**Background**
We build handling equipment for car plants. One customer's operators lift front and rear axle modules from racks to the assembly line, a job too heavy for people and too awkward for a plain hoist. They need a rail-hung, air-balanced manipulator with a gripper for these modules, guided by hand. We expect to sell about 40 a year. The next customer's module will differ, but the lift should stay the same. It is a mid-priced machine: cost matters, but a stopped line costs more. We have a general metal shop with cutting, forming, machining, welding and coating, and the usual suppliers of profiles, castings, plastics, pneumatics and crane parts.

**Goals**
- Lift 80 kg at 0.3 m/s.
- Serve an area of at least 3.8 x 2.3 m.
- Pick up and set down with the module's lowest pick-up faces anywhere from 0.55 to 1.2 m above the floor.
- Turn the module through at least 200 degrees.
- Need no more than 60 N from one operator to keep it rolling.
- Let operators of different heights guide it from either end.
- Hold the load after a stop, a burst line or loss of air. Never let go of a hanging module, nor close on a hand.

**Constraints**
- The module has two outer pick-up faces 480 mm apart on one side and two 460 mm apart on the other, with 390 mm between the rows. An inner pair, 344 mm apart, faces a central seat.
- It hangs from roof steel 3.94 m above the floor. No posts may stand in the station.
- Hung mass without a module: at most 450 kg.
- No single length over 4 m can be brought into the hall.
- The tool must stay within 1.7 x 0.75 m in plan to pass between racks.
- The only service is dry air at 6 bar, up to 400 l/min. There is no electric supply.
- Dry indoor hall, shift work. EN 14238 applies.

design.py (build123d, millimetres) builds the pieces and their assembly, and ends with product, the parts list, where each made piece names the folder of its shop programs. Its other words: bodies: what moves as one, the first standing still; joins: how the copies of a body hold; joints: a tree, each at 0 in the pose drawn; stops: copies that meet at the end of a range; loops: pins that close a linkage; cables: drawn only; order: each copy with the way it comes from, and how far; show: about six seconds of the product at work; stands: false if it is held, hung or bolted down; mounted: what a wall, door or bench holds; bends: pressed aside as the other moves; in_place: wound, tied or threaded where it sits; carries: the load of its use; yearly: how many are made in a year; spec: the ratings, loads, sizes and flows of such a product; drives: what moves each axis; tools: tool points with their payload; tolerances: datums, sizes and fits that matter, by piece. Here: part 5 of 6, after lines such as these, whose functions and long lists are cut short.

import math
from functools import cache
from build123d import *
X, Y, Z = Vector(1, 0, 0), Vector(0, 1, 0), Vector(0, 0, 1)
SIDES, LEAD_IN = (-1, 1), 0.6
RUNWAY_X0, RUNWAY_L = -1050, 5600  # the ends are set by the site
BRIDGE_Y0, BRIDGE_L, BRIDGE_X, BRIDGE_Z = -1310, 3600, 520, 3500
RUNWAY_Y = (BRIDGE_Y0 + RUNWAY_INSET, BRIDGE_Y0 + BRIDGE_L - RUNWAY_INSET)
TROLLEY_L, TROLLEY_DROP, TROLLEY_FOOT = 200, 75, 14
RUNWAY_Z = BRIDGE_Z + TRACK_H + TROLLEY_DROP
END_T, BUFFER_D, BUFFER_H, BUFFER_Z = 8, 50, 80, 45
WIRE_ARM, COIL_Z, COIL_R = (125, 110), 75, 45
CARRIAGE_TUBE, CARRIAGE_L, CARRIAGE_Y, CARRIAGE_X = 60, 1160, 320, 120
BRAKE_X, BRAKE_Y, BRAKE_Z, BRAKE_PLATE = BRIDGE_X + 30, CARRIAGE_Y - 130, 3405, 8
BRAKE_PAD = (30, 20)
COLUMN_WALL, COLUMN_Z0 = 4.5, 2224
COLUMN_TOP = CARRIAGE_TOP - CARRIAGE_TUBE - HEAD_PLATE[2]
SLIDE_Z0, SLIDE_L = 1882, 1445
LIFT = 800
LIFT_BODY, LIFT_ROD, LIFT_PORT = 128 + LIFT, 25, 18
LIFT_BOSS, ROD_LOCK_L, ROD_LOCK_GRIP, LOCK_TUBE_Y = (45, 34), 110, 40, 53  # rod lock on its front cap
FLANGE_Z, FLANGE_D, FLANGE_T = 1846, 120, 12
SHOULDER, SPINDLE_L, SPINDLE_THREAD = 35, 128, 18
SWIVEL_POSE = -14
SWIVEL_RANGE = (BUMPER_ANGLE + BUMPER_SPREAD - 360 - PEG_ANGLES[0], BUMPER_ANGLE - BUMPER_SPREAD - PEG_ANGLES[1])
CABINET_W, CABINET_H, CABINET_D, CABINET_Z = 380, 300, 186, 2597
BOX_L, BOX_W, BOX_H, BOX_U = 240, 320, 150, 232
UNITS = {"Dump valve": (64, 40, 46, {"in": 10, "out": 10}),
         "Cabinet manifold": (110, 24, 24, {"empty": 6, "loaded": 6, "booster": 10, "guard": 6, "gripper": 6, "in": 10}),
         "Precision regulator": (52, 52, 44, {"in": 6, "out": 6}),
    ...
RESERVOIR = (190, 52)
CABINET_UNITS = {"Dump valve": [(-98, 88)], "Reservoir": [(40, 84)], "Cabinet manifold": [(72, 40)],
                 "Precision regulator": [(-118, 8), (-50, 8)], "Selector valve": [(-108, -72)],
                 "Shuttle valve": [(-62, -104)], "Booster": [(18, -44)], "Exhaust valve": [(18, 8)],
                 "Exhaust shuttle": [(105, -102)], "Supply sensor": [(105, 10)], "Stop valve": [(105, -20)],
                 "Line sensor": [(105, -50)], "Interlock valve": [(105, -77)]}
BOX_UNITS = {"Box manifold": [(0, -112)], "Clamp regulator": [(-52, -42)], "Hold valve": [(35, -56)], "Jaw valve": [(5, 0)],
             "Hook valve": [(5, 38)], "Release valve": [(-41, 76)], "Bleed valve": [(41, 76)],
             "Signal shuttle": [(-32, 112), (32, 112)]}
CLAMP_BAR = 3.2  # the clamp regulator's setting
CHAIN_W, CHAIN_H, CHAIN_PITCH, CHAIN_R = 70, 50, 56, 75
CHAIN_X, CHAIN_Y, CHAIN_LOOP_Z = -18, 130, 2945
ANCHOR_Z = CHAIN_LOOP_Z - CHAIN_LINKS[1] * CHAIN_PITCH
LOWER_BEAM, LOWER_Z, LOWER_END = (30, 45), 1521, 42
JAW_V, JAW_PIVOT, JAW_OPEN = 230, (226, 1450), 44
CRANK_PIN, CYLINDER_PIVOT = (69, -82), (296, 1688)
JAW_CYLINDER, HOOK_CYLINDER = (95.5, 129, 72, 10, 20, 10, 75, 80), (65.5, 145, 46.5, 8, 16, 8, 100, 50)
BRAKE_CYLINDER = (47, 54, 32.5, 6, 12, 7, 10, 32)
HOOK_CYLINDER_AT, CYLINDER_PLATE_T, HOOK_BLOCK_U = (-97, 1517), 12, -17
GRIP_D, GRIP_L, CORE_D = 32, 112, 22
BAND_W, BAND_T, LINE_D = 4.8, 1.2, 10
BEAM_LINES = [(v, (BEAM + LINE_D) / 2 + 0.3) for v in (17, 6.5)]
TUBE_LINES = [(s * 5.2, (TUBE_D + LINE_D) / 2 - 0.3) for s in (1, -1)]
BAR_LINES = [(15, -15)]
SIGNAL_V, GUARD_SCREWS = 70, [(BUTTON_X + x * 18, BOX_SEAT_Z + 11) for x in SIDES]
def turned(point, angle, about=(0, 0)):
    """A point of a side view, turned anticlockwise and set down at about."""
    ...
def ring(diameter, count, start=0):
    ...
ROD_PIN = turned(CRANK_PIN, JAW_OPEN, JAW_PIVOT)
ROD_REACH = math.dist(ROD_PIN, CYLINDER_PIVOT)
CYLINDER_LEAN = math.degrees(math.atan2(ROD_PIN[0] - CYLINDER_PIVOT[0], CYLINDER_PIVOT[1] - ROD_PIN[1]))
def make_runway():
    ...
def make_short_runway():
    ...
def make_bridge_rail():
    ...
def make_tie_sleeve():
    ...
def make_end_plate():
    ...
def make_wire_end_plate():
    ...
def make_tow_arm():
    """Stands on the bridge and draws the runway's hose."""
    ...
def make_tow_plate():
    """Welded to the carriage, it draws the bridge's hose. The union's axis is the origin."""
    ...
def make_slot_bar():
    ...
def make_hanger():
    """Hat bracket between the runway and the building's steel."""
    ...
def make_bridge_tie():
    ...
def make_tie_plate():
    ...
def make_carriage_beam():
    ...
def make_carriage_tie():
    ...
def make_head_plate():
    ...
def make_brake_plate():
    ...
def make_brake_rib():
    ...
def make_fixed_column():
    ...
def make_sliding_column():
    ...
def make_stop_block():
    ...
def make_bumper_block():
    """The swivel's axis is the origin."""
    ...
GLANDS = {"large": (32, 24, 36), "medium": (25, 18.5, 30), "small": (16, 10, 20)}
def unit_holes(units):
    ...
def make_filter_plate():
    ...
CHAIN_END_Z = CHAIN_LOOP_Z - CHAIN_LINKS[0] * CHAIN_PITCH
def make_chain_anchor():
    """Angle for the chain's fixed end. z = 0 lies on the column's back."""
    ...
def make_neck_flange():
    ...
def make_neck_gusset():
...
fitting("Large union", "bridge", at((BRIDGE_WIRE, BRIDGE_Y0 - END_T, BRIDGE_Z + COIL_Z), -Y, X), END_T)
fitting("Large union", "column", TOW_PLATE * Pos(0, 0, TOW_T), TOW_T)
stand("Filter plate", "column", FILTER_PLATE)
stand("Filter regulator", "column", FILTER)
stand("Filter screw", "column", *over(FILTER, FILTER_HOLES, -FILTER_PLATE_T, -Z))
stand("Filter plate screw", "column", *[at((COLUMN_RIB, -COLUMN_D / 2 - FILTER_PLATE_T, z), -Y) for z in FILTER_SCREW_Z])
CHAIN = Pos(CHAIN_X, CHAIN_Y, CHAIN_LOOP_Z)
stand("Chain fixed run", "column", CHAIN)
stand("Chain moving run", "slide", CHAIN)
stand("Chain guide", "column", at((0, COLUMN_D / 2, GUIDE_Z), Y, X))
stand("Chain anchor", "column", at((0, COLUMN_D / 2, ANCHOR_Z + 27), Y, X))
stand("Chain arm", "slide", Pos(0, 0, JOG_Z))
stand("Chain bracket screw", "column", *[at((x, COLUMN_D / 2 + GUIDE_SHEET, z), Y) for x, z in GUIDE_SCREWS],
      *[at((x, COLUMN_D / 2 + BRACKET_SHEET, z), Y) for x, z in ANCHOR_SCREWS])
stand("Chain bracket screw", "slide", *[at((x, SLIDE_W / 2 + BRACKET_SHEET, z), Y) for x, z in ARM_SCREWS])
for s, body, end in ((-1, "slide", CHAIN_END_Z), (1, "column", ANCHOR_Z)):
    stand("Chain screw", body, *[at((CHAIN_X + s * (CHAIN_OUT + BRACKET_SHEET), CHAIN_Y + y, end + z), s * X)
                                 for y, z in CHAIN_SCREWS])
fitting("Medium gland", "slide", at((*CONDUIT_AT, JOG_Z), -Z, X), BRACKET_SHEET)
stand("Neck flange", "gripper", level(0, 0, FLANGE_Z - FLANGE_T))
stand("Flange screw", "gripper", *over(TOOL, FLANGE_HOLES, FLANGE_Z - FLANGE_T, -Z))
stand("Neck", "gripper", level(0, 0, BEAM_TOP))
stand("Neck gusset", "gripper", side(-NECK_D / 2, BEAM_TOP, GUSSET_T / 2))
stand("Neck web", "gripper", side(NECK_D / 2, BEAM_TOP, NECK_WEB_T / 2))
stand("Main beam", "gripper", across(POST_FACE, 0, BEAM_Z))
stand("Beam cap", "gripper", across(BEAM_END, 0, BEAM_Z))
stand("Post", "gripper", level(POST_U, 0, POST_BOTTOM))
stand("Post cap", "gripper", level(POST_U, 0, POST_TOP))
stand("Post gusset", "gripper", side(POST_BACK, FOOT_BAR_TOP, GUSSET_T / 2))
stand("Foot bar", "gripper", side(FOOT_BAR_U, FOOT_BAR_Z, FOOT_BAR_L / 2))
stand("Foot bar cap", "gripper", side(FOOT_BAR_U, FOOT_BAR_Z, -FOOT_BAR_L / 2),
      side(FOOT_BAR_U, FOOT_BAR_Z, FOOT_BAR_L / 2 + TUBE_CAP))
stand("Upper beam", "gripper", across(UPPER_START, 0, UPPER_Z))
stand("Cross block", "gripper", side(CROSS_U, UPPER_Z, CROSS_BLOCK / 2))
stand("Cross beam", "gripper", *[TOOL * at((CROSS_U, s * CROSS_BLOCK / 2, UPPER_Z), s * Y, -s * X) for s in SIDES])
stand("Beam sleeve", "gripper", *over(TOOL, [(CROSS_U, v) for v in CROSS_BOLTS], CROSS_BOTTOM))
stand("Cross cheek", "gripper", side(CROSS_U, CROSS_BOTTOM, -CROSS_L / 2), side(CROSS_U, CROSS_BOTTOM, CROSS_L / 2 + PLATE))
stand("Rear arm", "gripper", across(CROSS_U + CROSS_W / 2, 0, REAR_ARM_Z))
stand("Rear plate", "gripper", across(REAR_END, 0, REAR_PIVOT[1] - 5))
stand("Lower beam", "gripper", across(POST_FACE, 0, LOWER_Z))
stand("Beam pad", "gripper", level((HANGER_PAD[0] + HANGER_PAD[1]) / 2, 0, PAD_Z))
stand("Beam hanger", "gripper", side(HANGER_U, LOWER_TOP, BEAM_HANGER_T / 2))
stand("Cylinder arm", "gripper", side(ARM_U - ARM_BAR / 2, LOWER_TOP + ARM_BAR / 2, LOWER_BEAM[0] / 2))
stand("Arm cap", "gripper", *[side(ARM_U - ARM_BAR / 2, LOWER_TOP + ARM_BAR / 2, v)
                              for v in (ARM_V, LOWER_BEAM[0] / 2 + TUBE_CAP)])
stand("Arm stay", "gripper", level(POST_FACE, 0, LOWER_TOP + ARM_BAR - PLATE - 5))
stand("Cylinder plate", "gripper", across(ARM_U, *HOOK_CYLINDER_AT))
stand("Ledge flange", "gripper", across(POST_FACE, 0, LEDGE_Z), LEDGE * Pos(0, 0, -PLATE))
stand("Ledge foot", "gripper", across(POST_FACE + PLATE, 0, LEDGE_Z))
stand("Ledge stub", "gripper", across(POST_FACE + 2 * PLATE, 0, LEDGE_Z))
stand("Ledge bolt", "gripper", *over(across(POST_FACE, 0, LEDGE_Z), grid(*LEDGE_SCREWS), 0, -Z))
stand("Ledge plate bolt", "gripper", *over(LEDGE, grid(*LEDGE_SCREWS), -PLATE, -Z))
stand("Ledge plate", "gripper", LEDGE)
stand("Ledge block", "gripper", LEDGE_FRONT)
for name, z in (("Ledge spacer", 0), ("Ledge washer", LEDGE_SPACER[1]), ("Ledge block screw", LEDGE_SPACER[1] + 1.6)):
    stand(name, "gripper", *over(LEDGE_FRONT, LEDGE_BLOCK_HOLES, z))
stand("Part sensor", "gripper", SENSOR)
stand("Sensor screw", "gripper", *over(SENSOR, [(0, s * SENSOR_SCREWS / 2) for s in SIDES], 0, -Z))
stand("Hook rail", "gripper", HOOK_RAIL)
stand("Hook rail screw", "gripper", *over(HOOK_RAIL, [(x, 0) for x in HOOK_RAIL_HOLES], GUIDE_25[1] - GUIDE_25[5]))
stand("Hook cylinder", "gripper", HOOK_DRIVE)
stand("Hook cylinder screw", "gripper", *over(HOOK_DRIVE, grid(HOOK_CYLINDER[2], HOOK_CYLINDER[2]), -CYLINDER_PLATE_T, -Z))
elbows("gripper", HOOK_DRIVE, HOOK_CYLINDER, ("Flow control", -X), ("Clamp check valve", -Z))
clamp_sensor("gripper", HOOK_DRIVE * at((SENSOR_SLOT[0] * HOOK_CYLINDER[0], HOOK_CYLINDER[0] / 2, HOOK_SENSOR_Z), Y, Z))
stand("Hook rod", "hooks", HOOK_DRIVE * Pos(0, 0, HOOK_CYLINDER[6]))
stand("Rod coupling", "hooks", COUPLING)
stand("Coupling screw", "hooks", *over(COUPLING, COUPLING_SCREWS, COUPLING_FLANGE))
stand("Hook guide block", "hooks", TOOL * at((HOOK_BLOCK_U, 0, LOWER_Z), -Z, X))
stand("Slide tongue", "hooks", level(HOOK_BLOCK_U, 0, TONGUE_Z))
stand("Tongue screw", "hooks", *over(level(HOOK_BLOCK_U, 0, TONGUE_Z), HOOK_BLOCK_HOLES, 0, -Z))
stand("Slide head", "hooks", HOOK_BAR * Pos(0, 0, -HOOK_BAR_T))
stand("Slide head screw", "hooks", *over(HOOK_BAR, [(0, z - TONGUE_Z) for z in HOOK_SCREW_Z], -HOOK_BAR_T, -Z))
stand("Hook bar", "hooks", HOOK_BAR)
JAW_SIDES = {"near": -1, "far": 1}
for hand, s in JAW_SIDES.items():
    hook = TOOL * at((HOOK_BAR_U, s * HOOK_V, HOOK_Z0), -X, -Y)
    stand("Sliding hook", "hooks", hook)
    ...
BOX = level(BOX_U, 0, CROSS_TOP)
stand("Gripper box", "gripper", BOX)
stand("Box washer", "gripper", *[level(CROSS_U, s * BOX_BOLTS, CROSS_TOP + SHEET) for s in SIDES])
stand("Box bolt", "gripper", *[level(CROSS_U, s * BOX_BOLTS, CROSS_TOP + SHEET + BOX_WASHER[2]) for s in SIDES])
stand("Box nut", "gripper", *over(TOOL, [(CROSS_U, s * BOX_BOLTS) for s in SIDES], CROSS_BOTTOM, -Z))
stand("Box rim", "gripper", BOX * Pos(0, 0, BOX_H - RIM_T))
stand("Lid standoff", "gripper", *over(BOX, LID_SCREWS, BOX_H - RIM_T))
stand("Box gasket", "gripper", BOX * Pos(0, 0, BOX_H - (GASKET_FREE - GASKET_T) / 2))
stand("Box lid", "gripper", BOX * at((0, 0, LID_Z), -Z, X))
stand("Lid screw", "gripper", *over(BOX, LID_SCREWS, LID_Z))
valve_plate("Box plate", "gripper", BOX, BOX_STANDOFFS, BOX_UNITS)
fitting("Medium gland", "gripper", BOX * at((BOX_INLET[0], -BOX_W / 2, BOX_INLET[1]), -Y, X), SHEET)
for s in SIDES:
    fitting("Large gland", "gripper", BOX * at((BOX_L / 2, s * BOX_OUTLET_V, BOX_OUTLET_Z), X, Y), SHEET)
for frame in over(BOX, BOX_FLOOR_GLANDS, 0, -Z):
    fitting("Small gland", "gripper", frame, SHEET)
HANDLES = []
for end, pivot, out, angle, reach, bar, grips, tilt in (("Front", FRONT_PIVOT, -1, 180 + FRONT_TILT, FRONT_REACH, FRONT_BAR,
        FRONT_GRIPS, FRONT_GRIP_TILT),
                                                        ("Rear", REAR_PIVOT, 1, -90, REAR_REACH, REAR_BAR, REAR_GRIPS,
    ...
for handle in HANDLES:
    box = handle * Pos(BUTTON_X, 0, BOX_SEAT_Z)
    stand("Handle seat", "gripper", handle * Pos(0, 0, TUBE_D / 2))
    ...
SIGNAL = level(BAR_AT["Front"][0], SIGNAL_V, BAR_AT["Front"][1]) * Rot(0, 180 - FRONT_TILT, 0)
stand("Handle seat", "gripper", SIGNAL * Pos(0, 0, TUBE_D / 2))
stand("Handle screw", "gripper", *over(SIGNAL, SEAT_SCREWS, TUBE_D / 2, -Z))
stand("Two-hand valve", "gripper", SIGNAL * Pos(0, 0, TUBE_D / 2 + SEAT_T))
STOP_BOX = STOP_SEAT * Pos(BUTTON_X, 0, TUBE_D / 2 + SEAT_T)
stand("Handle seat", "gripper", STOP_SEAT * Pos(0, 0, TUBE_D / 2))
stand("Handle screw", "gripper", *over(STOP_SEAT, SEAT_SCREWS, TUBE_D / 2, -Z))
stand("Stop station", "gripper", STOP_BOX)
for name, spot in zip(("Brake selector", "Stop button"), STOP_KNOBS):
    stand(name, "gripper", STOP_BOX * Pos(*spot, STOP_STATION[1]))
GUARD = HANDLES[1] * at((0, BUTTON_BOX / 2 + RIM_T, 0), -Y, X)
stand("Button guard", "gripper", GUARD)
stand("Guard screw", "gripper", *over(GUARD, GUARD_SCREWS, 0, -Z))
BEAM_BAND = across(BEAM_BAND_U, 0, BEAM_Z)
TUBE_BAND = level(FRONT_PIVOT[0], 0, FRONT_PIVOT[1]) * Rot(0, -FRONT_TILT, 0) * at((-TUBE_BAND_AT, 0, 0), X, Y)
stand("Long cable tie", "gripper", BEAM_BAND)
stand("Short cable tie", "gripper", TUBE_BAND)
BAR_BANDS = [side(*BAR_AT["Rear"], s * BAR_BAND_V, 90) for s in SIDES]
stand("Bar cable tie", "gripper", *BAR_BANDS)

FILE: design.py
def named(*names):
    """Copies by name; a piece's name stands for all of its copies."""
    return [copy for name in names
            for copy in ([f"{name}-{k + 1}" for k in range(len(COPIES[name]))] if name in COPIES else [name])]


def share(name, k, parts=2):
    """The copies of one side, end or corner."""
    each = len(COPIES[name]) // parts
    return named(name)[k * each:(k + 1) * each]


def borne(body, *names):
    return [copy for copy in named(*names) if copy in BODIES[body]]


def xyz(vector):
    return [round(value, 10) for value in vector]


def site(where):
    return xyz(Vector(where) - Z * LOWEST)


def point(frame, x=0, y=0, z=0):
    return (frame * Pos(x, y, z)).position


def heading(frame, way=Z):
    return point(frame, *way) - frame.position


PLACE = {copy: place for name in COPIES for copy, (_, place) in zip(named(name), COPIES[name])}
BODIES = {}
for name in COPIES:
    for copy, (body, _) in zip(named(name), COPIES[name]):
        BODIES.setdefault(body, []).append(copy)
U, V = heading(TOOL, X), heading(TOOL, Y)


def joined(how, first, *others):
    """Joins each copy of the others to its own copy of first."""
    hosts = named(first)
    return [[copy, hosts[k * len(hosts) // len(named(other))], how] for other in others for k, copy in enumerate(named(other))]


WELDS = {"Carriage beam-1": ["Carriage tie"], "Carriage beam-2": ["Carriage tie", "Brake plate", "Brake rib", "Tow plate"],
         "Carriage beam": ["Carriage sleeve"], "Head plate": ["Carriage tie"], "Brake plate": ["Brake rib"],
         "Cabinet": ["Cabinet rim"], "Gripper box": ["Box rim"],
         "Neck": ["Neck flange", "Neck gusset", "Neck web", "Upper beam"], "Main beam": ["Neck", "Neck gusset", "Neck web",
                 "Beam cap", "Post", "Beam pad"], "Neck web": ["Upper beam", "Beam cap"],
         "Cross block": ["Upper beam", "Cross beam", "Rear arm"],
         "Post": ["Post cap", "Post gusset", "Foot bar", "Lower beam", "Arm stay", "Ledge flange-1", "Outrigger cheek-1",
                  "Outrigger cheek-2"],
         "Foot bar": ["Post gusset", "Foot bar cap", "Rest seat"], "Cross beam": ["Beam sleeve", "Cross cheek"],
         "Rear plate": ["Rear arm", "Outrigger cheek-3", "Outrigger cheek-4"],
         "Beam hanger": ["Beam pad", "Lower beam"], "Cylinder arm": ["Lower beam", "Arm stay", "Cylinder plate", "Arm cap"],
         "Ledge stub": ["Ledge foot", "Ledge flange-2"],
         "Jaw head": ["Leg plate", "Leg web", "Cylinder lug"], "Leg web": ["Leg plate"], "Rest flange": ["Rest blade"],
         "Slide tongue": ["Slide head"], "Sliding hook": ["Hook rib"],
         "Front outrigger": ["Knuckle-1", "Front bar"], "Rear outrigger": ["Knuckle-2", "Rear bar"],
         "Front bar": ["Bar cap-1", "Bar cap-2", "Handle seat-1", "Handle seat-2", "Handle seat-5", "Handle seat-6"],
         "Rear bar": ["Bar cap-3", "Bar cap-4", "Handle seat-3", "Handle seat-4"]}

PRESSED = {"Cabinet": share("Standoff", 0), "Gripper box": share("Standoff", 1), "Box rim": ["Lid standoff"],
           "Spindle": ["Stop peg", "Flange dowel", "Bearing cone"], "Swivel housing": ["Bearing cup"],
           "Foot plate": ["Shaft seal"], "Fixed column": ["Bracket dowel"],
           "Jaw crank": ["Jaw bush"], "Cylinder lug-1": ["Eye bush-1"], "Jaw crank-1": ["Eye bush-2"],
           "Cylinder lug-2": ["Eye bush-3"], "Jaw crank-2": ["Eye bush-4"], "Grip core": ["Grip"],
           "Carriage beam": ["Tube plug"],
           "Leg plate-1": ["Jaw pin-1"], "Leg plate-3": ["Jaw pin-2"], "Rod fork": ["Clevis pin"]}
CLIPPED = {f"{pin}-{k + 1}": share("Circlip", k)[clips] for k in range(2)
           for pin, clips in (("Jaw pin", slice(0, 1)), ("Rear pin", slice(1, 3)), ("Clevis pin", slice(3, 4)))}
GLUED = {"Stop block": ["Stop pad-1"], "Slide cap": ["Stop pad-2", "Stop pad-3"], "Cabinet door": ["Door seal"],
         "Box rim": ["Box gasket"]}
TIED = {"Main beam": ["Long cable tie"], "Front outrigger": ["Short cable tie"], "Rear bar": ["Bar cable tie"]}
JOINS = [join for how, table in (("weld", WELDS), ("press", PRESSED), ("snap", CLIPPED), ("glue", GLUED), ("tie", TIED))
         for first, others in table.items() for join in joined(how, first, *others)]

# ---------------------------------------------------------------- axes

RUNWAY_RANGE = [RUNWAY_X0 + BUFFER_H + TROLLEY_L / 2 + BRIDGE_X, RUNWAY_X0 + RUNWAY_L - BUFFER_H - TROLLEY_L / 2 - BRIDGE_X]
BRIDGE_RANGE = [BRIDGE_Y0 + BUFFER_H + TROLLEY_L / 2 + CARRIAGE_Y, BRIDGE_Y0 + BRIDGE_L - BUFFER_H - TROLLEY_L / 2 - CARRIAGE_Y]
BRAKE_GAP = BRIDGE_Z - BRAKE_Z - BRAKE_PLATE - BRAKE_ROD_TOP - BRAKE_PAD[1]
JAW_STROKE, HOOK_STROKE = JAW_CYLINDER[6], HOOK_CYLINDER[6]


def jaw_angle(reach):
    """Between the line of the two pivots and the crank's arm."""
    a, b = math.dist(JAW_PIVOT, CYLINDER_PIVOT), math.hypot(*CRANK_PIN)
    return math.degrees(math.acos((a * a + b * b - reach * reach) / (2 * a * b)))


JAW_SWING = jaw_angle(ROD_REACH + JAW_STROKE) - jaw_angle(ROD_REACH)
SHUT_PIN = turned(CRANK_PIN, JAW_OPEN - JAW_SWING, JAW_PIVOT)
CYLINDER_SWING = CYLINDER_LEAN - math.degrees(math.atan2(SHUT_PIN[0] - CYLINDER_PIVOT[0], CYLINDER_PIVOT[1] - SHUT_PIN[1]))


def joint(name, kind, parent, child, where, axis, span):
    return {"name": name, "type": kind, "on": parent, "moves": child, "at": site(where), "axis": xyz(axis),
            "range": [round(end, 2) for end in span]}


def ends(name, span, low, high):
    return [{"joint": name, "at": round(end, 2), "between": pair} for end, pair in zip(span, (low, high))]


def air_drive(name, cylinder, piston_rod, bore, rod_d, speed, bar=(5, 6), spring=0, **more):
    """Rated and peak force at those pressures; rod_d is 0 where it pushes."""
    rated, peak = (round(p / 10 * math.pi / 4 * (bore**2 - rod_d**2) - spring) for p in bar)
    return {"joint": name, "by": [cylinder, piston_rod], "rated": rated, "peak": peak, "speed": speed, **more}


SWIVEL_SPAN = [end - SWIVEL_POSE for end in SWIVEL_RANGE]
JOINTS = [joint("long travel", "slide", "runway", "bridge", (0, RUNWAY_Y[0], RUNWAY_Z), X, RUNWAY_RANGE),
          joint("cross travel", "slide", "bridge", "column", (0, 0, BRIDGE_Z), Y, BRIDGE_RANGE),
          joint("lift", "slide", "column", "slide", (0, 0, COLUMN_Z0), Z, (-LIFT, 0)),
          joint("swivel", "hinge", "slide", "gripper", (0, 0, FLANGE_Z), Z, SWIVEL_SPAN),
          joint("hooks", "slide", "gripper", "hooks", point(TOOL, HOOK_BLOCK_U, 0, LOWER_Z), U, (-HOOK_STROKE, 0)),
          joint("brake", "slide", "column", "brake", BRAKE.position, Z, (0, BRAKE_GAP))]
STOPS = [*ends("long travel", RUNWAY_RANGE, ["Trolley frame-1", "Track buffer-1"], ["Trolley frame-2", "Track buffer-2"]),
         *ends("cross travel", BRIDGE_RANGE, ["Trolley frame-3", "Track buffer-5"], ["Trolley frame-4", "Track buffer-6"]),
         *ends("lift", (-LIFT, 0), *2 * [["Lift rod-1", "Lift cylinder-1"]]),
         *ends("swivel", SWIVEL_SPAN, ["Stop peg-1", "Bumper block-1"], ["Stop peg-2", "Bumper block-1"]),
         *ends("hooks", (-HOOK_STROKE, 0), *2 * [["Hook rod-1", "Hook cylinder-1"]]),
         *ends("brake", (0, BRAKE_GAP), ["Brake rod-1", "Brake cylinder-1"], ["Brake pad-1", "Bridge rail-2"])]
# Both travels and the swivel are pushed by hand. The lift's brake is its rod lock.
DRIVES = [air_drive("lift", "Lift cylinder-1", "Lift rod-1", 80, LIFT_ROD, 300, brake=True),
          air_drive("hooks", "Hook cylinder-1", "Hook rod-1", HOOK_CYLINDER[7], HOOK_CYLINDER[4], 100, (CLAMP_BAR, CLAMP_BAR)),
          air_drive("brake", "Brake cylinder-1", "Brake rod-1", BRAKE_CYLINDER[7], 0, 50, spring=30)]
LOOPS = []
for k, (hand, s) in enumerate(JAW_SIDES.items(), 1):
    hung = PLACE[f"Jaw cylinder-{k}"]
    JOINTS += [joint(hand + " jaw", "hinge", "gripper", hand + " jaw", side(*JAW_PIVOT, s * JAW_V).position, -V,
                     (-JAW_SWING, 0)),
               joint(hand + " trunnion", "hinge", "gripper", hand + " cylinder", side(*CYLINDER_PIVOT, s * JAW_V).position, -V,
                     (-CYLINDER_SWING, 0)),
               joint(hand + " clamp", "slide", hand + " cylinder", hand + " rod", hung.position, heading(hung),
                     (0, JAW_STROKE))]
    LOOPS.append({"between": [hand + " rod", hand + " jaw"], "at": site(side(*ROD_PIN, s * JAW_V).position), "axis": xyz(-V)})
    STOPS += ends(hand + " clamp", (0, JAW_STROKE), *2 * [[f"Jaw rod-{k}", f"Jaw cylinder-{k}"]])
    DRIVES.append(air_drive(hand + " clamp", f"Jaw cylinder-{k}", f"Jaw rod-{k}", JAW_CYLINDER[7], 0, 75,
                            (CLAMP_BAR, CLAMP_BAR)))


def pose(seconds, x, y, lift, swivel, shut, brake=0):
    return {"move": {"long travel": x, "cross travel": y, "lift": lift, "swivel": swivel, "brake": brake,
                     "hooks": -shut * HOOK_STROKE, "near clamp": shut * JAW_STROKE, "far clamp": shut * JAW_STROKE},
            "seconds": seconds}


# ---------------------------------------------------------------- air lines

BLUE, AMBER, SHEATH = "#1f56a8 plastic", "#dba22a plastic", "black rubber"
BODY = {copy: body for body, copies in BODIES.items() for copy in copies}


def mouth(copy, x, y, z, way=Z):
    """Where a line ends in a copy: body, point and the way out."""
    return BODY[copy], point(PLACE[copy], x, y, z), heading(PLACE[copy], way)


def port(name):
    """A port by its unit's copy and its own name."""
    copy, which = name.split(": ")
    if copy == "Reservoir-1":
        return mouth(copy, *RESERVOIR_PORTS[which == "in"], RESERVOIR[1] + PORT_H + 4)
    unit = copy.rsplit("-", 1)[0]
    return mouth(copy, unit_ports(unit)[which], 0, UNITS[unit][2] + PORT_H - 4)


def blocking_port(k):
    z, reach, _ = BLOCKING_PORTS[k]
    return mouth("Blocking valve-1", 0, reach - math.copysign(4, reach), z, Y * math.copysign(1, reach))


def stroke_port(s):
    return mouth("Stroke valve-1", 0, s * (STROKE_L / 2 + 6), STROKE_T / 2, s * Y)


def sensor_port(number, k):
    return mouth(f"Clamp sensor-{number}", SENSOR_PORTS[k], -10, SENSOR_H / 2 + 0.5, -Y)


def back_port(copy, spot):
    """One of the ports that face -x on a station or valve."""
    return mouth(copy, spot[0] - 6, *spot[1:], -X)


def outside(copy, x=0, y=0):
    return mouth(copy, x, y, 4)


def inside(copy, x=0, y=0):
    return mouth(copy, x, y, -4, -Z)


def elbow(copy, pilot=False):
    return mouth(copy, ELBOW[1] - 4, 0, ELBOW[2 * pilot], X)


def sleeve_end(where, way):
    """Where a sleeve ends in the open: its own last point, and the frame in which its tubes come out."""
    frame = TOOL * at(where, way)
    return ("gripper", frame.position, -heading(frame)), frame


def out_of(frame, spot):
    return "gripper", point(frame, *spot), heading(frame)


def via(body, frame, *points):
    return [(body, point(frame, *p)) for p in points]


def tied(band, spot, sense=1):
    return via("gripper", band, (*spot, 8 * sense), (*spot, -8 * sense))


def line(d, finish, first, *rest):
    """From one mouth to another; a point between the ends is without a way."""
    last = rest[-1][:2] + tuple(-way for way in rest[-1][2:])
    return {"d": d, "finish": finish, "through": [[body, site(where), *map(xyz, way)]
                                                  for body, where, *way in (first, *rest[:-1], last)]}


def piped(frame, roof, *tubes):
    """Bows of tube inside a housing: diameter and two ends, each a port's name or a mouth. The longer ones rise higher."""
    bows = []
    for d, *both in tubes:
        first, last = (port(end) if isinstance(end, str) else end for end in both)
        a, b = (Plane(frame).to_local_coords(end[1] + end[2] * 3 * d) for end in (first, last))
        bows.append(line(d, BLUE, first, *via(first[0], frame, ((a.X + b.X) / 2, (a.Y + b.Y) / 2,
                min(roof, max(a.Z, b.Z) + 0.22 * (a - b).length))), last))
    return bows


def coil(bodies, first, last, turns):
    """A spring hose between two unions that face each other; each half of it goes with one body."""
    frame, length = at(first[1] + first[2] * 60, first[2], Z), (last[1] - first[1]).length - 120
    return line(10, AMBER, first, *[(bodies[k > 3 * turns], point(frame, *turned((COIL_R, 0), 60 * k), length * k / 6 / turns))
                                    for k in range(6 * turns + 1)], last)


def through_chain(core):
    """From under the chain's fixed end to the conduit."""
    lane = 11 * (list(CORES).index(core) - 2)
    return [*via("column", CHAIN, (CHAIN_R + 68, lane, ANCHOR_Z - CHAIN_LOOP_Z - 39),
                 (CHAIN_R + 30, lane, ANCHOR_Z - CHAIN_LOOP_Z - 62), (CHAIN_R, lane, ANCHOR_Z - CHAIN_LOOP_Z - 15),
                 *[(CHAIN_R, lane, z) for z in (-520, -300, -80)], *[(a, lane, b) for a, b in ring(2 * CHAIN_R, 8)[:5]]),
            *via("slide", CHAIN, *[(-CHAIN_R, lane, z) for z in (-80, -400, -740, CHAIN_END_Z - CHAIN_LOOP_Z)]),
            inside("Medium gland-1", *CORES[core])]


# The tubes in the chain and the conduit.
CORES = {"supply": (0, 3.9), "load": (-4.9, 0), "run": (-2.5, -4.2), "landed": (2.5, -4.2), "brake": (4.9, 0)}
INLET = {core: inside("Medium gland-2", *spot) for core, spot in CORES.items()}
THREE_CORES = ring(4.7, 3)  # in a braided sleeve of 10
JAW_CORES = {"shut": (-4, 3), "open": (4, 3), "sensor in": (-3, -4), "sensor out": (3, -4)}
FRONT_CORES = {core: inside(f"Small gland-{n}", *spot) for n, cores in ((1, ("run", "shut", "release")),
               (2, ("supply", "not stopped", "brake"))) for core, spot in zip(cores, THREE_CORES)}


def to_jaw(number, core):
    return inside(f"Large gland-{number}", *JAW_CORES[core])


# Supply. The coils hang on two wires, whose thimbles and turnbuckles are left out
CABLES = [line(4, "zinc steel", mouth(f"Wire end plate-{n}", *WIRE_ARM, END_T / 2), mouth(f"Wire end plate-{n + 1}", *WIRE_ARM,
        END_T / 2, -Z)) for n in (1, 3)]
# 6.8 m of hose for a span of 5.5 m at most
CABLES += [coil(("runway", "bridge"), inside("Large union-2"), outside("Large union-3"), 24),
           line(10, AMBER, inside("Large union-3"), *via("bridge", Pos(0, BRIDGE_Y0, 0), (610, 717, 3778), (630, 740, 3720),
                (590, 785, 3672), (500, 805, 3656), (400, 750, 3655), (300, 610, 3648), (180, 535, 3638), (-100, 527, 3637),
                (-330, 490, 3642), (-460, 370, 3650), (-520, 190, 3648), (-560, 20, 3654), (-600, -65, 3645), (-638, -75, 3595)),
                outside("Large union-4")),
           coil(("bridge", "column"), inside("Large union-4"), outside("Large union-5"), 16),  # 4.5 m for 3.4 m
           line(10, AMBER, inside("Large union-5"), *via("column", WORLD, (-645, 355, 3562), (-640, 395, 3490), (-625, 390, 3400),
                (-580, 335, 3345), (-440, 120, 3335), (-300, -90, 3290), (-205, -172, 3130), (-171, -150, 2978),
                (-126, -145, 2890), (-61, -138, 2880)),
                mouth("Filter regulator-1", FILTER_PORTS[0][0] + 4, FILTER_PORTS[0][1], FILTER_AXIS, -X)),
           line(10, AMBER, mouth("Filter regulator-1", FILTER_PORTS[1][0] + 4, FILTER_PORTS[1][1], FILTER_AXIS, -X),
                *via("column", WORLD, (-70, -165, 2822)), outside("Large union-1")),
           line(10, BLUE, inside("Large union-1"), port("Dump valve-1: in"))]
CABLES += piped(CABINET, CABINET_D - 20,
                (10, "Dump valve-1: out", "Reservoir-1: in"), (10, "Reservoir-1: out", "Cabinet manifold-1: in"),
                (6, "Cabinet manifold-1: gripper", inside("Small union-1")),
                # Balance: the higher of the empty and, with the load signal, the loaded pressure pilots the booster
                (6, "Cabinet manifold-1: empty", "Precision regulator-1: in"),
                (6, "Precision regulator-1: out", "Shuttle valve-1: b"),
                (6, "Cabinet manifold-1: loaded", "Precision regulator-2: in"),
                (6, "Precision regulator-2: out", "Selector valve-1: in"), (6, "Selector valve-1: out", "Shuttle valve-1: a"),
                (4, inside("Signal union-1"), "Selector valve-1: pilot"), (6, "Shuttle valve-1: out", "Booster-1: pilot"),
                (10, "Cabinet manifold-1: booster", "Booster-1: in"),
                # Exhaust: wide open while the setting suits the weight; otherwise only the bypass lets the lift sink
                (12, "Booster-1: exhaust", "Exhaust valve-1: in"), (4, "Exhaust shuttle-1: out", "Exhaust valve-1: pilot"),
                (4, "Selector valve-1: pilot twin", "Exhaust shuttle-1: a"),
                (4, "Interlock valve-1: out twin", "Exhaust shuttle-1: b"),
                # Guard: blocking valve and rod lock stay open only with enough supply, the run signal and a whole lift line
                (6, "Cabinet manifold-1: guard", "Supply sensor-1: in"), (6, "Supply sensor-1: out", "Stop valve-1: in"),
                (4, inside("Signal union-2"), "Stop valve-1: pilot"), (6, "Stop valve-1: out", "Line sensor-1: in"),
                (4, "Booster-1: gauge", "Line sensor-1: pilot"), (6, "Line sensor-1: out", inside("Small union-2")),
                # Landed: the guard is open, the lift carries the tool alone, and the stroke valve finds it off its lower end
                (4, "Line sensor-1: out twin", "Interlock valve-1: in"),
                (4, "Line sensor-1: pilot twin", "Interlock valve-1: pilot"))
CABLES += [line(12, BLUE, port("Booster-1: out"), *via("column", WORLD, (18, -205, 2560), (26, -240, 2540), (40, -230, 2505),
                (52, -185, 2500), (60, -140, 2492)), inside("Lift union-1")),
           line(4, BLUE, port("Interlock valve-1: out"), *via("column", CABINET, (125, -62, 100), (168, -36, 78)),
                inside("Signal union-3")),
           line(4, BLUE, outside("Signal union-3"), *via("column", WORLD, (160, -40, 2590), (125, 5, 2632), (103, 21, 2632)),
                stroke_port(1)),
           line(4, BLUE, stroke_port(-1), *via("column", WORLD, (112, 36, 2528), (126, 62, 2480), (132, 115, 2385)),
                *through_chain("landed")),
           line(12, BLUE, outside("Lift union-1"), *via("column", WORLD, (84, -108, 2349), (114, -68, 2292), (130, 0, 2268),
                (114, 66, 2310), (86, 80, 2420), *[(82, 78, z) for z in (2540, 2800, 3120)], (78, 105, 3250), (55, 150, 3330),
                (28, 110, 3382)), blocking_port(0)),
           line(6, BLUE, outside("Small union-2"), *via("column", WORLD, (152, -10, 2670), (108, 40, 2770), (98, 48, 2880),
                (97, 50, 3000), (97, 54, 3120), (92, 105, 3250), (60, 168, 3345), (30, 115, 3406)), blocking_port(1)),
           # Down the lift cylinder's side, inside both columns
           line(4, BLUE, blocking_port(2), *via("column", WORLD, (8, -46, 3400), *[(0, -LOCK_TUBE_Y, z)
                for z in (3372, 3345, 3300, 3000, 2700, 2440)]), mouth("Rod lock-1", 0, LOCK_TUBE_Y, ROD_LOCK_PORT + 4, -Z)),
           line(4, BLUE, elbow("Brake elbow-1"), *via("column", WORLD, (400, 150, 3400), (230, 100, 3350), (130, 72, 3260),
                (99, 65, 3100), (97, 66, 2800), (104, 74, 2500), (120, 135, 2385)), *through_chain("brake"))]
for k, (d, core, union) in enumerate(((6, "supply", "Small union-1"), (4, "load", "Signal union-1"),
                                      (4, "run", "Signal union-2"))):
    CABLES.append(line(d, BLUE, outside(union), *via("column", WORLD, (100 + 12 * k, -95, 2365 - 4 * k), (100 + 8 * k, -25,
            2345 - 3 * k), (124 + 7 * k, 60, 2345)), *through_chain(core)))
CABLES += [line(GLANDS["medium"][1], SHEATH, outside("Medium gland-1"), *via("slide", TOOL, (-124, 82, 1950), (-135, 58, 1876)),
                *via("gripper", TOOL, (-132, 8, 1783), (-100, -62, 1698), (-56, -130, 1659), (-6, -190, 1647), (65, -250, 1670),
                     (123, -280, 1720), (180, -278, 1792), (228, -235, 1852)), outside("Medium gland-2"))]
CABLES += piped(BOX, BOX_H - 12,
                (6, INLET["supply"], "Box manifold-1: in"),
                # Run: there is pressure only while the stop is out, the hold is off and every line is whole
                (4, "Box manifold-1: front", FRONT_CORES["supply"]), (4, FRONT_CORES["not stopped"], "Hold valve-1: in"),
                (4, "Hold valve-1: out", INLET["run"]), (4, "Hold valve-1: out twin", FRONT_CORES["run"]),
                (4, "Signal shuttle-1: out", "Hold valve-1: pilot hold"), (4, "Signal shuttle-2: out", "Hold valve-1: pilot run"),
                *[(4, end, inside(f"Small gland-{4 + n}", *spot)) for n, way in ((1, "a"), (2, "b"))
                  for end, spot in zip((f"Box manifold-1: rear {n}", f"Signal shuttle-1: {way}", f"Signal shuttle-2: {way}"),
                                       THREE_CORES)],
                (4, FRONT_CORES["brake"], INLET["brake"]),
                # Clamps
                (6, "Box manifold-1: clamps", "Clamp regulator-1: in"), (6, "Clamp regulator-1: out", "Jaw valve-1: in"),
                (6, "Clamp regulator-1: out twin", "Hook valve-1: in"),
                *[(6, f"Jaw valve-1: {core}{twin}", to_jaw(n, core)) for core in ("shut", "open")
                  for n, twin in ((1, ""), (2, " twin"))],
                (6, "Hook valve-1: open", inside("Small gland-3", 0, 2)),
                (6, "Hook valve-1: shut", inside("Small gland-4", 0, 2)),
                # The two-hand signal to shut
                (4, FRONT_CORES["shut"], "Hook valve-1: pilot shut"),
                (4, "Hook valve-1: pilot shut twin", "Jaw valve-1: pilot shut"),
                # The load signal: both jaws and the hooks stand on a part, it lies on the ledge, and no release is asked for
                (4, "Box manifold-1: sensors", to_jaw(1, "sensor in")), (4, to_jaw(1, "sensor out"), to_jaw(2, "sensor in")),
                (4, to_jaw(2, "sensor out"), inside("Small gland-3", 0, -3)),
                (4, inside("Small gland-4", 0, -3), "Bleed valve-1: in"), (4, "Bleed valve-1: out", INLET["load"]),
                # The two-hand signal to release: it drops the load signal, and opens the clamps only with the landed signal
                (4, FRONT_CORES["release"], "Release valve-1: in"), (4, "Release valve-1: in twin", "Bleed valve-1: pilot"),
                (4, INLET["landed"], "Release valve-1: pilot"), (4, "Release valve-1: out", "Hook valve-1: pilot open"),
                (4, "Hook valve-1: pilot open twin", "Jaw valve-1: pilot open"))
for k, (hand, s) in enumerate(JAW_SIDES.items()):
    # Each clamp cylinder is held shut by a check valve in its port, which only the pressure to open it lifts
    (last, fan), barrel, hung = sleeve_end((400, s * 148, 1690), -Z), hand + " cylinder", PLACE[f"Jaw cylinder-{k + 1}"]
    shut, opens = f"Clamp check valve-{k + 2}", f"Flow control-{k + 2}"
    CABLES += [line(24, SHEATH, outside(f"Large gland-{k + 1}"), *via("gripper", TOOL, (412, s * 108, 1782)), last),
               line(6, BLUE, out_of(fan, JAW_CORES["shut"]), elbow(shut)),
               line(6, BLUE, out_of(fan, JAW_CORES["open"]), *via("gripper", TOOL, (398, s * 152, 1590)), elbow(opens)),
               line(4, BLUE, elbow(opens, True), *via(barrel, hung, (s * 48, -76, JAW_CYLINDER[1] / 2)), elbow(shut, True))]
    for n, core in enumerate(("sensor in", "sensor out")):
        over_the_top = [(50, -98 - 5 * n, -5 * n), (-25, -92 - 5 * n, -8 - 5 * n)] if s > 0 else []
        CABLES.append(line(4, BLUE, out_of(fan, JAW_CORES[core]),
                           *via(barrel, hung, *over_the_top, (-62, -45, 2 - 5 * n), (-60, 8, 8 + 8 * n), (-55, 26 - 6 * n, 38)),
                           sensor_port(k + 2, n)))
    # Each rear station has its supply, and sends one signal to hold and one to run
    last, fan = sleeve_end((518, s * 200, 1551), (-0.2, s, 0.2))
    CABLES.append(line(LINE_D, SHEATH, outside(f"Small gland-{5 + k}"), *via("gripper", TOOL, (365, s * 48, 1735),
                       (420, s * 50, 1742), (475, s * 48, 1735), (530, s * 40, 1695), (532, s * 16, 1625), (529, s * 21, 1570)),
                       *tied(BAR_BANDS[k], BAR_LINES[0], s), *via("gripper", TOOL, (523, s * 140, 1547)), last))
    for n, (core, spot) in enumerate(zip(THREE_CORES, STATION_PORTS[::s])):
        CABLES += [line(4, BLUE, out_of(fan, core), *via("gripper", TOOL, (480 - 5 * n, s * 236, 1572),
                        (452 - 4 * n, s * (256 + 10 * n), 1608)), back_port(f"Button base-{3 + k}", spot)),
                   # Each front station has its supply, and sends one signal to shut and one to release
                   line(4, BLUE, back_port("Two-hand valve-1", SIGNAL_PORTS[k][::s][n]),
                        *via("gripper", TOOL, (-488 - 5 * n + 8 * k, SIGNAL_V + s * (14 * n - 4), 1572),
                             (-512 - 5 * n, 25 + 90 * k, 1612), (-524 - 5 * n, s * 160, 1640 - 5 * n),
                             (-545, s * (205 + 10 * n), 1644)), back_port(f"Button base-{k + 1}", STATION_PORTS[::-s][n]))]
TO_VALVE, VALVE_FAN = sleeve_end((-452, 52, 1562), (-0.35, 0.3, -0.9))
TO_STOP, STOP_FAN = sleeve_end((-532, -76, 1593), (-0.55, -0.65, 0.5))
CABLES += [line(6, BLUE, outside("Small gland-3", 0, 2), *via("gripper", TOOL, (90, 80, 1705), (-10, 45, 1640), (-58, 12, 1622),
                (-72, -35, 1600)), elbow("Flow control-1")),
           line(6, BLUE, outside("Small gland-4", 0, 2), *via("gripper", TOOL, (95, 100, 1695), (-5, 55, 1634), (-44, 8, 1614),
                (-58, -55, 1597), (-35, -95, 1574)), elbow("Clamp check valve-1")),
           line(4, BLUE, elbow("Flow control-1", True), *via("gripper", TOOL, (-62, -62, 1580), (-20, -85, 1580)),
                elbow("Clamp check valve-1", True)),
           line(4, BLUE, outside("Small gland-3", 0, -3), *via("gripper", TOOL, (100, 92, 1712), (-10, 62, 1640), (-25, 50, 1540),
                (-22, 38, 1462), (-20, -20, 1456), (-14, -60, 1472)), sensor_port(1, 1)),
           line(4, BLUE, sensor_port(1, 0), *via("gripper", TOOL, (-30, -60, 1472), (-50, -20, 1456), (-75, 40, 1458),
                (-125, 62, 1462), (-160, 58, 1436)), back_port("Part sensor-1", (-7, SENSOR_SCREWS / 2, SENSOR_T / 2))),
           line(4, BLUE, back_port("Part sensor-1", (-7, -SENSOR_SCREWS / 2, SENSOR_T / 2)), *via("gripper", TOOL,
                (-172, 58, 1420), (-150, 56, 1500), (-108, 52, 1590), (-30, 64, 1655), (100, 106, 1712)),
                outside("Small gland-4", 0, -3)),
           line(LINE_D, SHEATH, outside("Small gland-1"), *via("gripper", TOOL, (90, 62, 1716), (20, 46, 1712),
                (-40, 28, 1704)), *tied(BEAM_BAND, BEAM_LINES[0]),
                *via("gripper", TOOL, (-150, 10, 1705), (-226, 4, 1716), (-294, 2, 1708), (-345, 5, 1672)),
                *tied(TUBE_BAND, TUBE_LINES[0]), *via("gripper", TOOL, (-428, 26, 1616)), TO_VALVE),
           line(LINE_D, SHEATH, outside("Small gland-2"), *via("gripper", TOOL, (95, 42, 1722), (25, 33, 1708),
                (-40, 17, 1702)), *tied(BEAM_BAND, BEAM_LINES[1]),
                *via("gripper", TOOL, (-140, -12, 1703), (-211, -32, 1694), (-295, -33, 1684), (-350, -16, 1664)),
                *tied(TUBE_BAND, TUBE_LINES[1]), *via("gripper", TOOL, (-462, -20, 1606), (-500, -44, 1585)), TO_STOP)]
for n, core in enumerate(THREE_CORES):
    CABLES += [line(4, BLUE, out_of(VALVE_FAN, core), back_port("Two-hand valve-1", SIGNAL_PORTS[2][n])),
               line(4, BLUE, out_of(STOP_FAN, core), *via("gripper", TOOL, (-546, -112 - 9 * n, 1632 + 3 * n)),
                    back_port("Stop station-1", STATION_PORTS[n]))]
# A safety wire from each of the carriage's trolleys round its beam
SAFETY_LOOP = [(20, -18, 30), (38, -14, 0), (38, -8, -50), (20, -3, -68)]
CABLES += [line(4, "zinc steel", mouth(copy, 0, 0, SAFETY_EYE, -Y), *via("column", PLACE[copy], *SAFETY_LOOP,
        *[(-x, -y, z) for x, y, z in SAFETY_LOOP[::-1]]), mouth(copy, 0, 0, SAFETY_EYE, Y))
           for copy in borne("column", "Trolley frame", "Floating trolley frame")]

# ---------------------------------------------------------------- order of assembly


def start(*names):
    return [{"put": named(*names)}]


def put(way, travel, *names, then=None):
    if then:
        return [{"put": named(*names), "path": [xyz(way * travel), xyz(then)]}]
    return [{"put": named(*names), "from": xyz(way), "travel": travel}]


def each(way, travel, *names):
    return [step for name in names for step in put(way, travel, name)]


def fit(travel, *names, sense=1, then=None):
    """Brings copies in along their own axes; those of a name that come the same way go in one step."""
    ways = {}
    for copy in named(*names):
        ways.setdefault((copy.rsplit("-", 1)[0], *xyz(heading(PLACE[copy]) * sense)), []).append(copy)
    return [step for (_, *way), copies in ways.items() for step in put(Vector(way), travel, *copies, then=then)]


def aside(name, way, travel, *steps, then=None):
    """A sub-assembly that is built on the bench, and its way in."""
    inner = [step for several in steps for step in several]
    groups = [step for step in inner if "group" in step]
    return groups + [{"group": name, "steps": [step for step in inner if "group" not in step]}] + put(way, travel, "@" + name,
            then=then)


def track_end(plate, k):
    return aside(f"track end {k + 1}", heading(PLACE[f"Track buffer-{k + 1}"], -Z), BUFFER_H + 30, start(plate),
                 fit(40, f"Track buffer-{k + 1}")) + fit(40, *share("End screw", k, 8))


def trolleys(body):
    return [step for kind in ("Trolley", "Floating trolley")
            for step in put(Z, 200, *borne(body, kind + " frame", kind + " wheels"))]


def tie(k):
    return aside(f"tie {k + 1}", X, 300, start(f"Bridge tie-{k + 1}"), fit(30, *share("Tie plate", k)),
                 fit(40, *share("Tie screw", k)))


def valves(plate, units, screws, way, travel):
    return aside(plate.lower(), way, travel, start(plate), put(way, 80, *units), fit(20, *screws))


def outrigger(k, end, seats):
    along = heading(PLACE[f"Knuckle-{k + 1}"], X)
    return aside(end.lower() + " outrigger", along, 90, start(f"Knuckle-{k + 1}"), each(along, 40, end + " outrigger",
            end + " bar"), put(-V, 20, f"Bar cap-{2 * k + 1}"), put(V, 20, f"Bar cap-{2 * k + 2}"),
                 fit(30, *[f"Handle seat-{n}" for n in seats]))


def handle(k):
    frame, one = HANDLES[k], lambda name: f"{name}-{k + 1}"
    station = [one("Button base"), one("Button cover"), *share("Button", k, 4)]
    return (aside(f"handle {k + 1}", heading(frame), 60, start(one("Handle bracket")),
                  fit(30, one("Grip core"), one("Grip screw")), fit(GRIP_L + 10, one("Grip")))
            + fit(30, *share("Handle bracket screw", k, 4)) + put(heading(frame), 100, *station)
            + fit(25, *share("Handle screw", k, 6)))


def jaw(k):
    hand, one = list(JAW_SIDES)[k], lambda name: f"{name}-{k + 1}"
    down, tongue = heading(PLACE[one("Jaw cylinder")]), heading(PLACE[one("Jaw pad")], -X)
    clips, barrel = share("Circlip", k), hand + " cylinder"
    return (aside(hand + " leg", -Z, 60, start(one("Jaw head")), each(-Z, 40, *share("Leg plate", k), one("Cylinder lug")),
                  put(-U, 50, one("Leg web")), fit(30, f"Eye bush-{2 * k + 1}"),
                  aside(hand + " jaw", -Z, 120, start(one("Jaw crank")),
                        fit(30, *share("Jaw bush", k), f"Eye bush-{2 * k + 2}"), put(tongue, 70, one("Jaw pad")),
                        fit(30, *borne(hand + " jaw", "Pad screw"))),
                  fit(80, one("Jaw pin")), fit(15, one("Pin shim"), clips[0], sense=-1),
                  aside(barrel, U, 160, start(one("Jaw cylinder"), one("Jaw rod")), put(down, 90, *borne(barrel, "Clamp sensor")),
                        fit(20, *borne(barrel, "Clamp sensor screw", "Flow control", "Clamp check valve")),
                        put(-down, 30, one("Rear clevis")), fit(40, *share("Clevis screw", k)), put(down, 60, one("Fork nut")),
                        put(down, 60, one("Rod fork"))),
                  put(heading(PLACE[one("Jaw cylinder")], -Y), 70, *share("Clevis spacer", k)), fit(110, one("Rear pin")),
                  fit(15, *clips[1:3]), fit(70, one("Clevis pin")), fit(15, clips[3], sense=-1))
            + fit(90, *share("Jaw head bolt", k)) + fit(30, *share("Jaw head screw", k)))


def rest(k):
    one = lambda name: f"{name}-{k + 1}"
    return (aside(f"rest {k + 1}", -Z, 40, start(one("Rest flange")), put(-Z, 30, one("Rest blade")),
                  put(heading(PLACE[one("Rest pad")], X), 80, one("Rest pad")), fit(30, *share("Pad screw", 2 * k, 4)))
            + fit(150, *share("Rest screw", k)))


def hook(k):
    one = lambda name: f"{name}-{k + 1}"
    return aside(f"hook {k + 1}", -Z, 300, start(one("Sliding hook")), put(U, 30, one("Hook rib")),
                 put(-U, 60, one("Hook liner")), fit(25, *share("Liner screw", k))) + fit(30, *share("Hook screw", k))


def from_inside(housing, depth, *names, sense=1):
    """In through a housing's rim, across to the wall, and home along their own axes."""
    steps = []
    for copy in named(*names):
        x, y, _ = Plane(housing).to_local_coords(PLACE[copy].position)
        steps.append({"put": [copy], "path": [xyz(heading(PLACE[copy]) * 20 * sense),
                                              xyz(heading(housing, (-x / 3, -y / 3, 0))),
                                              xyz(heading(housing) * (depth + 30))]})
    return steps


def into_housing(housing, depth, size, copies):
    return fit(30, *[f"{size}-{n}" for n in copies]) + from_inside(housing, depth, *[f"{size} nut-{n}" for n in copies])


def through_wall(size, copies, out=None):
    return fit(30, *[f"{size}-{n}" for n in copies]) + fit(20, *[f"{size} nut-{n}" for n in copies], then=out)


RUNWAY_STEPS = (start("Runway") + put(-X, 100, "Short runway") + fit(20, "Splice strap") + fit(30, "Splice screw")
                + [step for k in (2, 1, 0) for step in put(-X, RUNWAY_L, *borne("runway", "Slot bar")[k::3])]
                + each(Z, 100, "Hanger packer", "Hanger") + fit(110, "Hanger bolt") + track_end("Wire end plate-2", 1)
                + track_end("End plate-2", 3))
BRIDGE_STEPS = (aside("bridge", -X, 1800, start("Bridge rail-1"), tie(0), tie(1), put(X, 200, "Bridge rail-2"),
                      fit(110, "Tie sleeve"), fit(150, "Tie bolt"), fit(30, "Tie nut"),
                      put(-Y, 850, borne("bridge", "Slot bar")[4]), put(-Y, 700, *borne("bridge", "Slot bar")[:4:2]),
                      put(Y, 700, *borne("bridge", "Slot bar")[1::2]), trolleys("bridge"), fit(130, "Bridge trolley bolt"),
                      put(Z, 30, "Tow arm"), fit(40, "Tow arm bolt"), track_end("Wire end plate-4", 5),
                      track_end("End plate-4", 7))
                + track_end("Wire end plate-1", 0) + track_end("End plate-1", 2))
SLIDE_STEPS = aside("slide", Z, SLIDE_L + 50, start("Sliding column"), fit(30, "Lift rail"), fit(40, "Rail screw"),
                    put(Z, 20, "Slide cap"), fit(40, "Slide cap screw"), put(Z, 20, "Stop pad-2", "Stop pad-3"))
SWIVEL_STEPS = aside("swivel", -Z, COLUMN_TOP - SLIDE_Z0 + 20, start("Swivel housing"),
                     put(-Z, 40, "Bearing cup-1", "Bearing cone-1"), put(Z, 60, "Bearing cup-2", "Bearing cone-2"),
                     put(-Z, 30, "Foot plate"), fit(40, "Housing screw"), put(-Z, 20, "Shaft seal"),
                     aside("spindle", -Z, SPINDLE_L + 10, start("Spindle"), put(-Z, 30, "Flange dowel")),
                     put(Z, 50, "Spindle nut"), put(Z, 20, "Swivel cap"), fit(50, "Swivel cap screw"),
                     put(Z, 40, "Floating joint"), put(Z, 20, "Lift rod nut"),
                     aside("lift drive", Z, 50, start("Lift cylinder", "Lift rod"), fit(360, "Rod lock"),
                           fit(130, "Rod lock screw")))
CARRIAGE_STEPS = aside("carriage", Z, 60, start("Carriage beam-1"), put(Y, 40, "Carriage tie"), put(Y, 40, "Carriage beam-2"),
                       put(-Z, 30, "Head plate"), each(-Y, 40, "Brake plate", "Brake rib", "Tow plate"),
                       put(Z, 70, "Carriage sleeve"), fit(30, "Tube plug"), trolleys("column"), fit(130, "Carriage bolt"),
                       fit(30, "Carriage nut"), put(Z, 80, "Brake cylinder", "Brake rod"), fit(40, "Brake screw"),
                       fit(30, "Brake pad", "Brake elbow"))
# The blocks hang loose on their brackets until the rails have found them; then come the shims, and last the dowels
GUIDE_STEPS = [step for k in range(4) for step in aside(f"guide {k + 1}", heading(PLACE[f"Guide bracket-{k + 1}"]), 50,
                                                        start(f"Lift guide block-{k + 1}"), fit(40, f"Guide bracket-{k + 1}"),
                                                        fit(40, *share("Block screw", k, 4)))]
SHIM_STEPS = [step for k, s in enumerate(SIDES) for step in put(Z, 85, *share("Guide shim", k), then=X * s * 40)]
COLUMN_STEPS = (aside("column", -Y, 1900, start("Fixed column"), aside("lower stop", -Z, 340, start("Stop block"),
        put(Z, 20, "Stop pad-1")), fit(30, "Stop screw"), GUIDE_STEPS, fit(40, "Bracket screw"), SLIDE_STEPS, SHIM_STEPS,
                      fit(40, "Bracket dowel", "Stroke valve", "Stroke valve screw"), put(-Z, 360, "Column cover"),
                      fit(380, "Cover screw"), SWIVEL_STEPS, fit(70, "Foot screw"), fit(60, "Stop peg"), fit(40, "Grease nipple"),
                      aside("bumper", -Z, 40, start("Bumper block"), fit(20, "Swivel buffer")), fit(60, "Bumper screw"),
                      CARRIAGE_STEPS, fit(90, "Head screw", "Lift cylinder screw"), fit(90, "Blocking valve", "Silencer-1"))
                + track_end("Wire end plate-3", 4) + track_end("End plate-3", 6) + through_wall("Large union", range(2, 6)))
CABINET_STEPS = (aside("cabinet", -Y, 100, start("Cabinet"), put(Y, 20, *share("Standoff", 0)), put(-Y, 20, "Cabinet rim"),
                       *[into_housing(CABINET, CABINET_D, *fittings)
                         for fittings in (("Large union", [1]), ("Lift union", [1]), ("Small union", (1, 2)),
                                          ("Signal union", (1, 2, 3)))])
                 + fit(CABINET_D + 20, "Cabinet screw") + valves("Cabinet plate", CABINET_UNITS,
                         named("Valve screw")[:len(unit_holes(CABINET_UNITS))], -Y, CABINET_D + 20)
                 + fit(CABINET_D + 20, *share("Valve plate screw", 0), "Silencer-2")
                 + aside("door", X, 12, start("Cabinet door"), put(Y, 30, "Door seal"), fit(40, "Door lock", "Door lock nut"),
                         put(Y, 20, "Lock cam"), fit(20, "Lock screw"), then=-Y * 60)
                 + put(X, 20, "Hinge frame leaf", "Hinge door leaf") + fit(20, "Hinge screw")
                 + aside("filter", -Y, 230, start("Filter plate"), put(-Y, 30, "Filter regulator"), fit(20, "Filter screw"))
                 + fit(120, "Filter plate screw"))
CHAIN_STEPS = (put(Y, 100, "Chain guide", "Chain anchor", "Chain arm") + fit(120, "Chain bracket screw")
               + through_wall("Medium gland", [1], Y * 100)
               + [{"put": named("Chain fixed run", "Chain moving run"), "in_place": "threaded"}] + fit(20, "Chain screw"))
FRAME_STEPS = (start("Main beam") + put(Z, 30, "Neck") + put(-U, 60, "Neck gusset") + each(U, 60, "Neck web", "Upper beam",
        "Beam cap", "Cross block", "Rear arm", "Rear plate") + fit(40, "Cross beam") + put(Z, 30, "Neck flange")
               + put(Z, 70, "Beam sleeve")
               + each(-U, 60, "Post", "Foot bar", "Post gusset") + put(Z, 20, "Post cap")
               + put(-U, 60, *share("Outrigger cheek", 0)) + put(U, 60, *share("Outrigger cheek", 1))
               + put(-V, 20, "Foot bar cap-1", "Cross cheek-1") + put(V, 20, "Foot bar cap-2", "Cross cheek-2")
               + put(-Z, 20, "Rest seat", "Beam pad") + each(-V, 80, "Beam hanger", "Lower beam", "Ledge flange-1")
               + each(-V, 160, "Cylinder arm", "Arm stay") + put(-V, 120, "Cylinder plate", "Arm cap-1")
               + put(V, 40, "Arm cap-2"))
HOOK_STEPS = (put(-Z, 8, "Hook rail", then=V * 100) + fit(200, "Hook rail screw")
              + aside("hook slide", U, 130, start("Slide tongue"), put(U, 30, "Slide head"), put(Z, 60, "Hook guide block"),
                      fit(30, "Tongue screw"), put(U, 30, "Hook bar"), fit(40, "Slide head screw"))
              + aside("hook drive", -V, 100, start("Hook cylinder", "Hook rod"), put(-U, 90, "Clamp sensor-1"),
                      fit(20, "Clamp sensor screw-1"))
              + fit(60, "Hook cylinder screw", "Rod coupling", "Coupling screw")
              + fit(30, "Flow control-1", "Clamp check valve-1") + hook(0) + hook(1))
LEDGE_STEPS = (aside("ledge", -Z, 120, start("Ledge foot"), each(U, 30, "Ledge stub", "Ledge flange-2", "Ledge plate",
        "Ledge block"), fit(25, "Ledge plate bolt"), fit(60, "Ledge spacer", "Ledge washer", "Ledge block screw"),
                     put(V, 30, "Part sensor"), fit(30, "Sensor screw"))
               + fit(70, "Ledge bolt"))
BOX_STEPS = (aside("box", Z, 60, start("Gripper box"), put(-Z, 20, *share("Standoff", 1)), put(Z, 20, "Box rim"),
                   from_inside(BOX, BOX_H, "Lid standoff", sense=-1),
                   *[into_housing(BOX, BOX_H, *fittings) for fittings in (("Medium gland", [2]), ("Large gland", (1, 2)),
                           ("Small gland", range(1, 7)))], put(Z, 20, "Box gasket"))
             + fit(BOX_H + 90, "Box washer", "Box bolt") + fit(20, "Box nut")
             + valves("Box plate", BOX_UNITS, named("Valve screw")[len(unit_holes(CABINET_UNITS)):], Z, BOX_H + 20)
             + fit(BOX_H + 20, *share("Valve plate screw", 1)) + put(Z, 30, "Box lid") + fit(20, "Lid screw"))
HANDLE_STEPS = (outrigger(0, "Front", (1, 2, 5, 6)) + outrigger(1, "Rear", (3, 4)) + fit(80, "Pivot bolt", "Setting bolt")
                + fit(30, "Pivot nut", "Setting nut") + [step for k in range(4) for step in handle(k)]
                + put(heading(SIGNAL), 40, "Two-hand valve") + fit(25, *share("Handle screw", 4, 6))
                + put(heading(STOP_BOX), 90, "Stop station", "Stop button", "Brake selector")
                + fit(25, *share("Handle screw", 5, 6))
                + put(heading(GUARD, -Z), 20, "Button guard") + fit(20, "Guard screw"))
GRIPPER_STEPS = aside("gripper", -Z, 200, FRAME_STEPS, HOOK_STEPS, LEDGE_STEPS, rest(0), rest(1), jaw(0), jaw(1), BOX_STEPS,
                      HANDLE_STEPS) + [step for k in (0, 1)
                                       for step in fit(26, *share("Flange screw", k), then=V * (450 - 900 * k))]

if __name__ == "__main__":
    assembly = Compound(children=[
        *[place * make_runway() for place in places("Runway")],  # Runway
        *[place * make_short_runway() for place in places("Short runway")],  # Short runway
        *[place * make_bridge_rail() for place in places("Bridge rail")],  # Bridge rail
        *[place * make_bridge_tie() for place in places("Bridge tie")],  # Bridge tie
        *[place * make_fixed_column() for place in places("Fixed column")],  # Fixed column
        *[place * make_sliding_column() for place in places("Sliding column")],  # Sliding column
        *[place * make_end_plate() for place in places("End plate")],  # End plate
        *[place * make_wire_end_plate() for place in places("Wire end plate")],  # Wire end plate
        *[place * make_handle_bracket() for place in places("Handle bracket")],  # Handle bracket
        *[place * make_slot_bar() for place in places("Slot bar")],  # Slot bar
        *[place * make_hanger() for place in places("Hanger")],  # Hanger
        *[place * make_tie_plate() for place in places("Tie plate")],  # Tie plate
        *[place * make_tie_sleeve() for place in places("Tie sleeve")],  # Tie sleeve
        *[place * make_tow_arm() for place in places("Tow arm")],  # Tow arm
        *[place * make_stop_block() for place in places("Stop block")],  # Stop block
        *[place * make_bumper_block() for place in places("Bumper block")],  # Bumper block
        *[place * make_rest_blade() for place in places("Rest blade")],  # Rest blade
        *[place * make_rest_flange() for place in places("Rest flange")],  # Rest flange
        *[place * make_jaw_crank() for place in places("Jaw crank")],  # Jaw crank
        *[place * make_filter_plate() for place in places("Filter plate")],  # Filter plate
        *[place * make_chain_anchor() for place in places("Chain anchor")],  # Chain anchor
        *[place * make_carriage_beam() for place in places("Carriage beam")],  # Carriage beam
        *[place * make_carriage_tie() for place in places("Carriage tie")],  # Carriage tie
        *[place * make_head_plate() for place in places("Head plate")],  # Head plate

        *[place * make_brake_plate() for place in places("Brake plate")],  # Brake plate
        *[place * make_brake_rib() for place in places("Brake rib")],  # Brake rib
        *[place * make_tow_plate() for place in places("Tow plate")],  # Tow plate
        *[place * make_neck_flange() for place in places("Neck flange")],  # Neck flange
        *[place * make_neck_gusset() for place in places("Neck gusset")],  # Neck gusset
        *[place * make_neck_web() for place in places("Neck web")],  # Neck web
        *[place * make_beam_cap() for place in places("Beam cap")],  # Beam cap
        *[place * make_post_cap() for place in places("Post cap")],  # Post cap
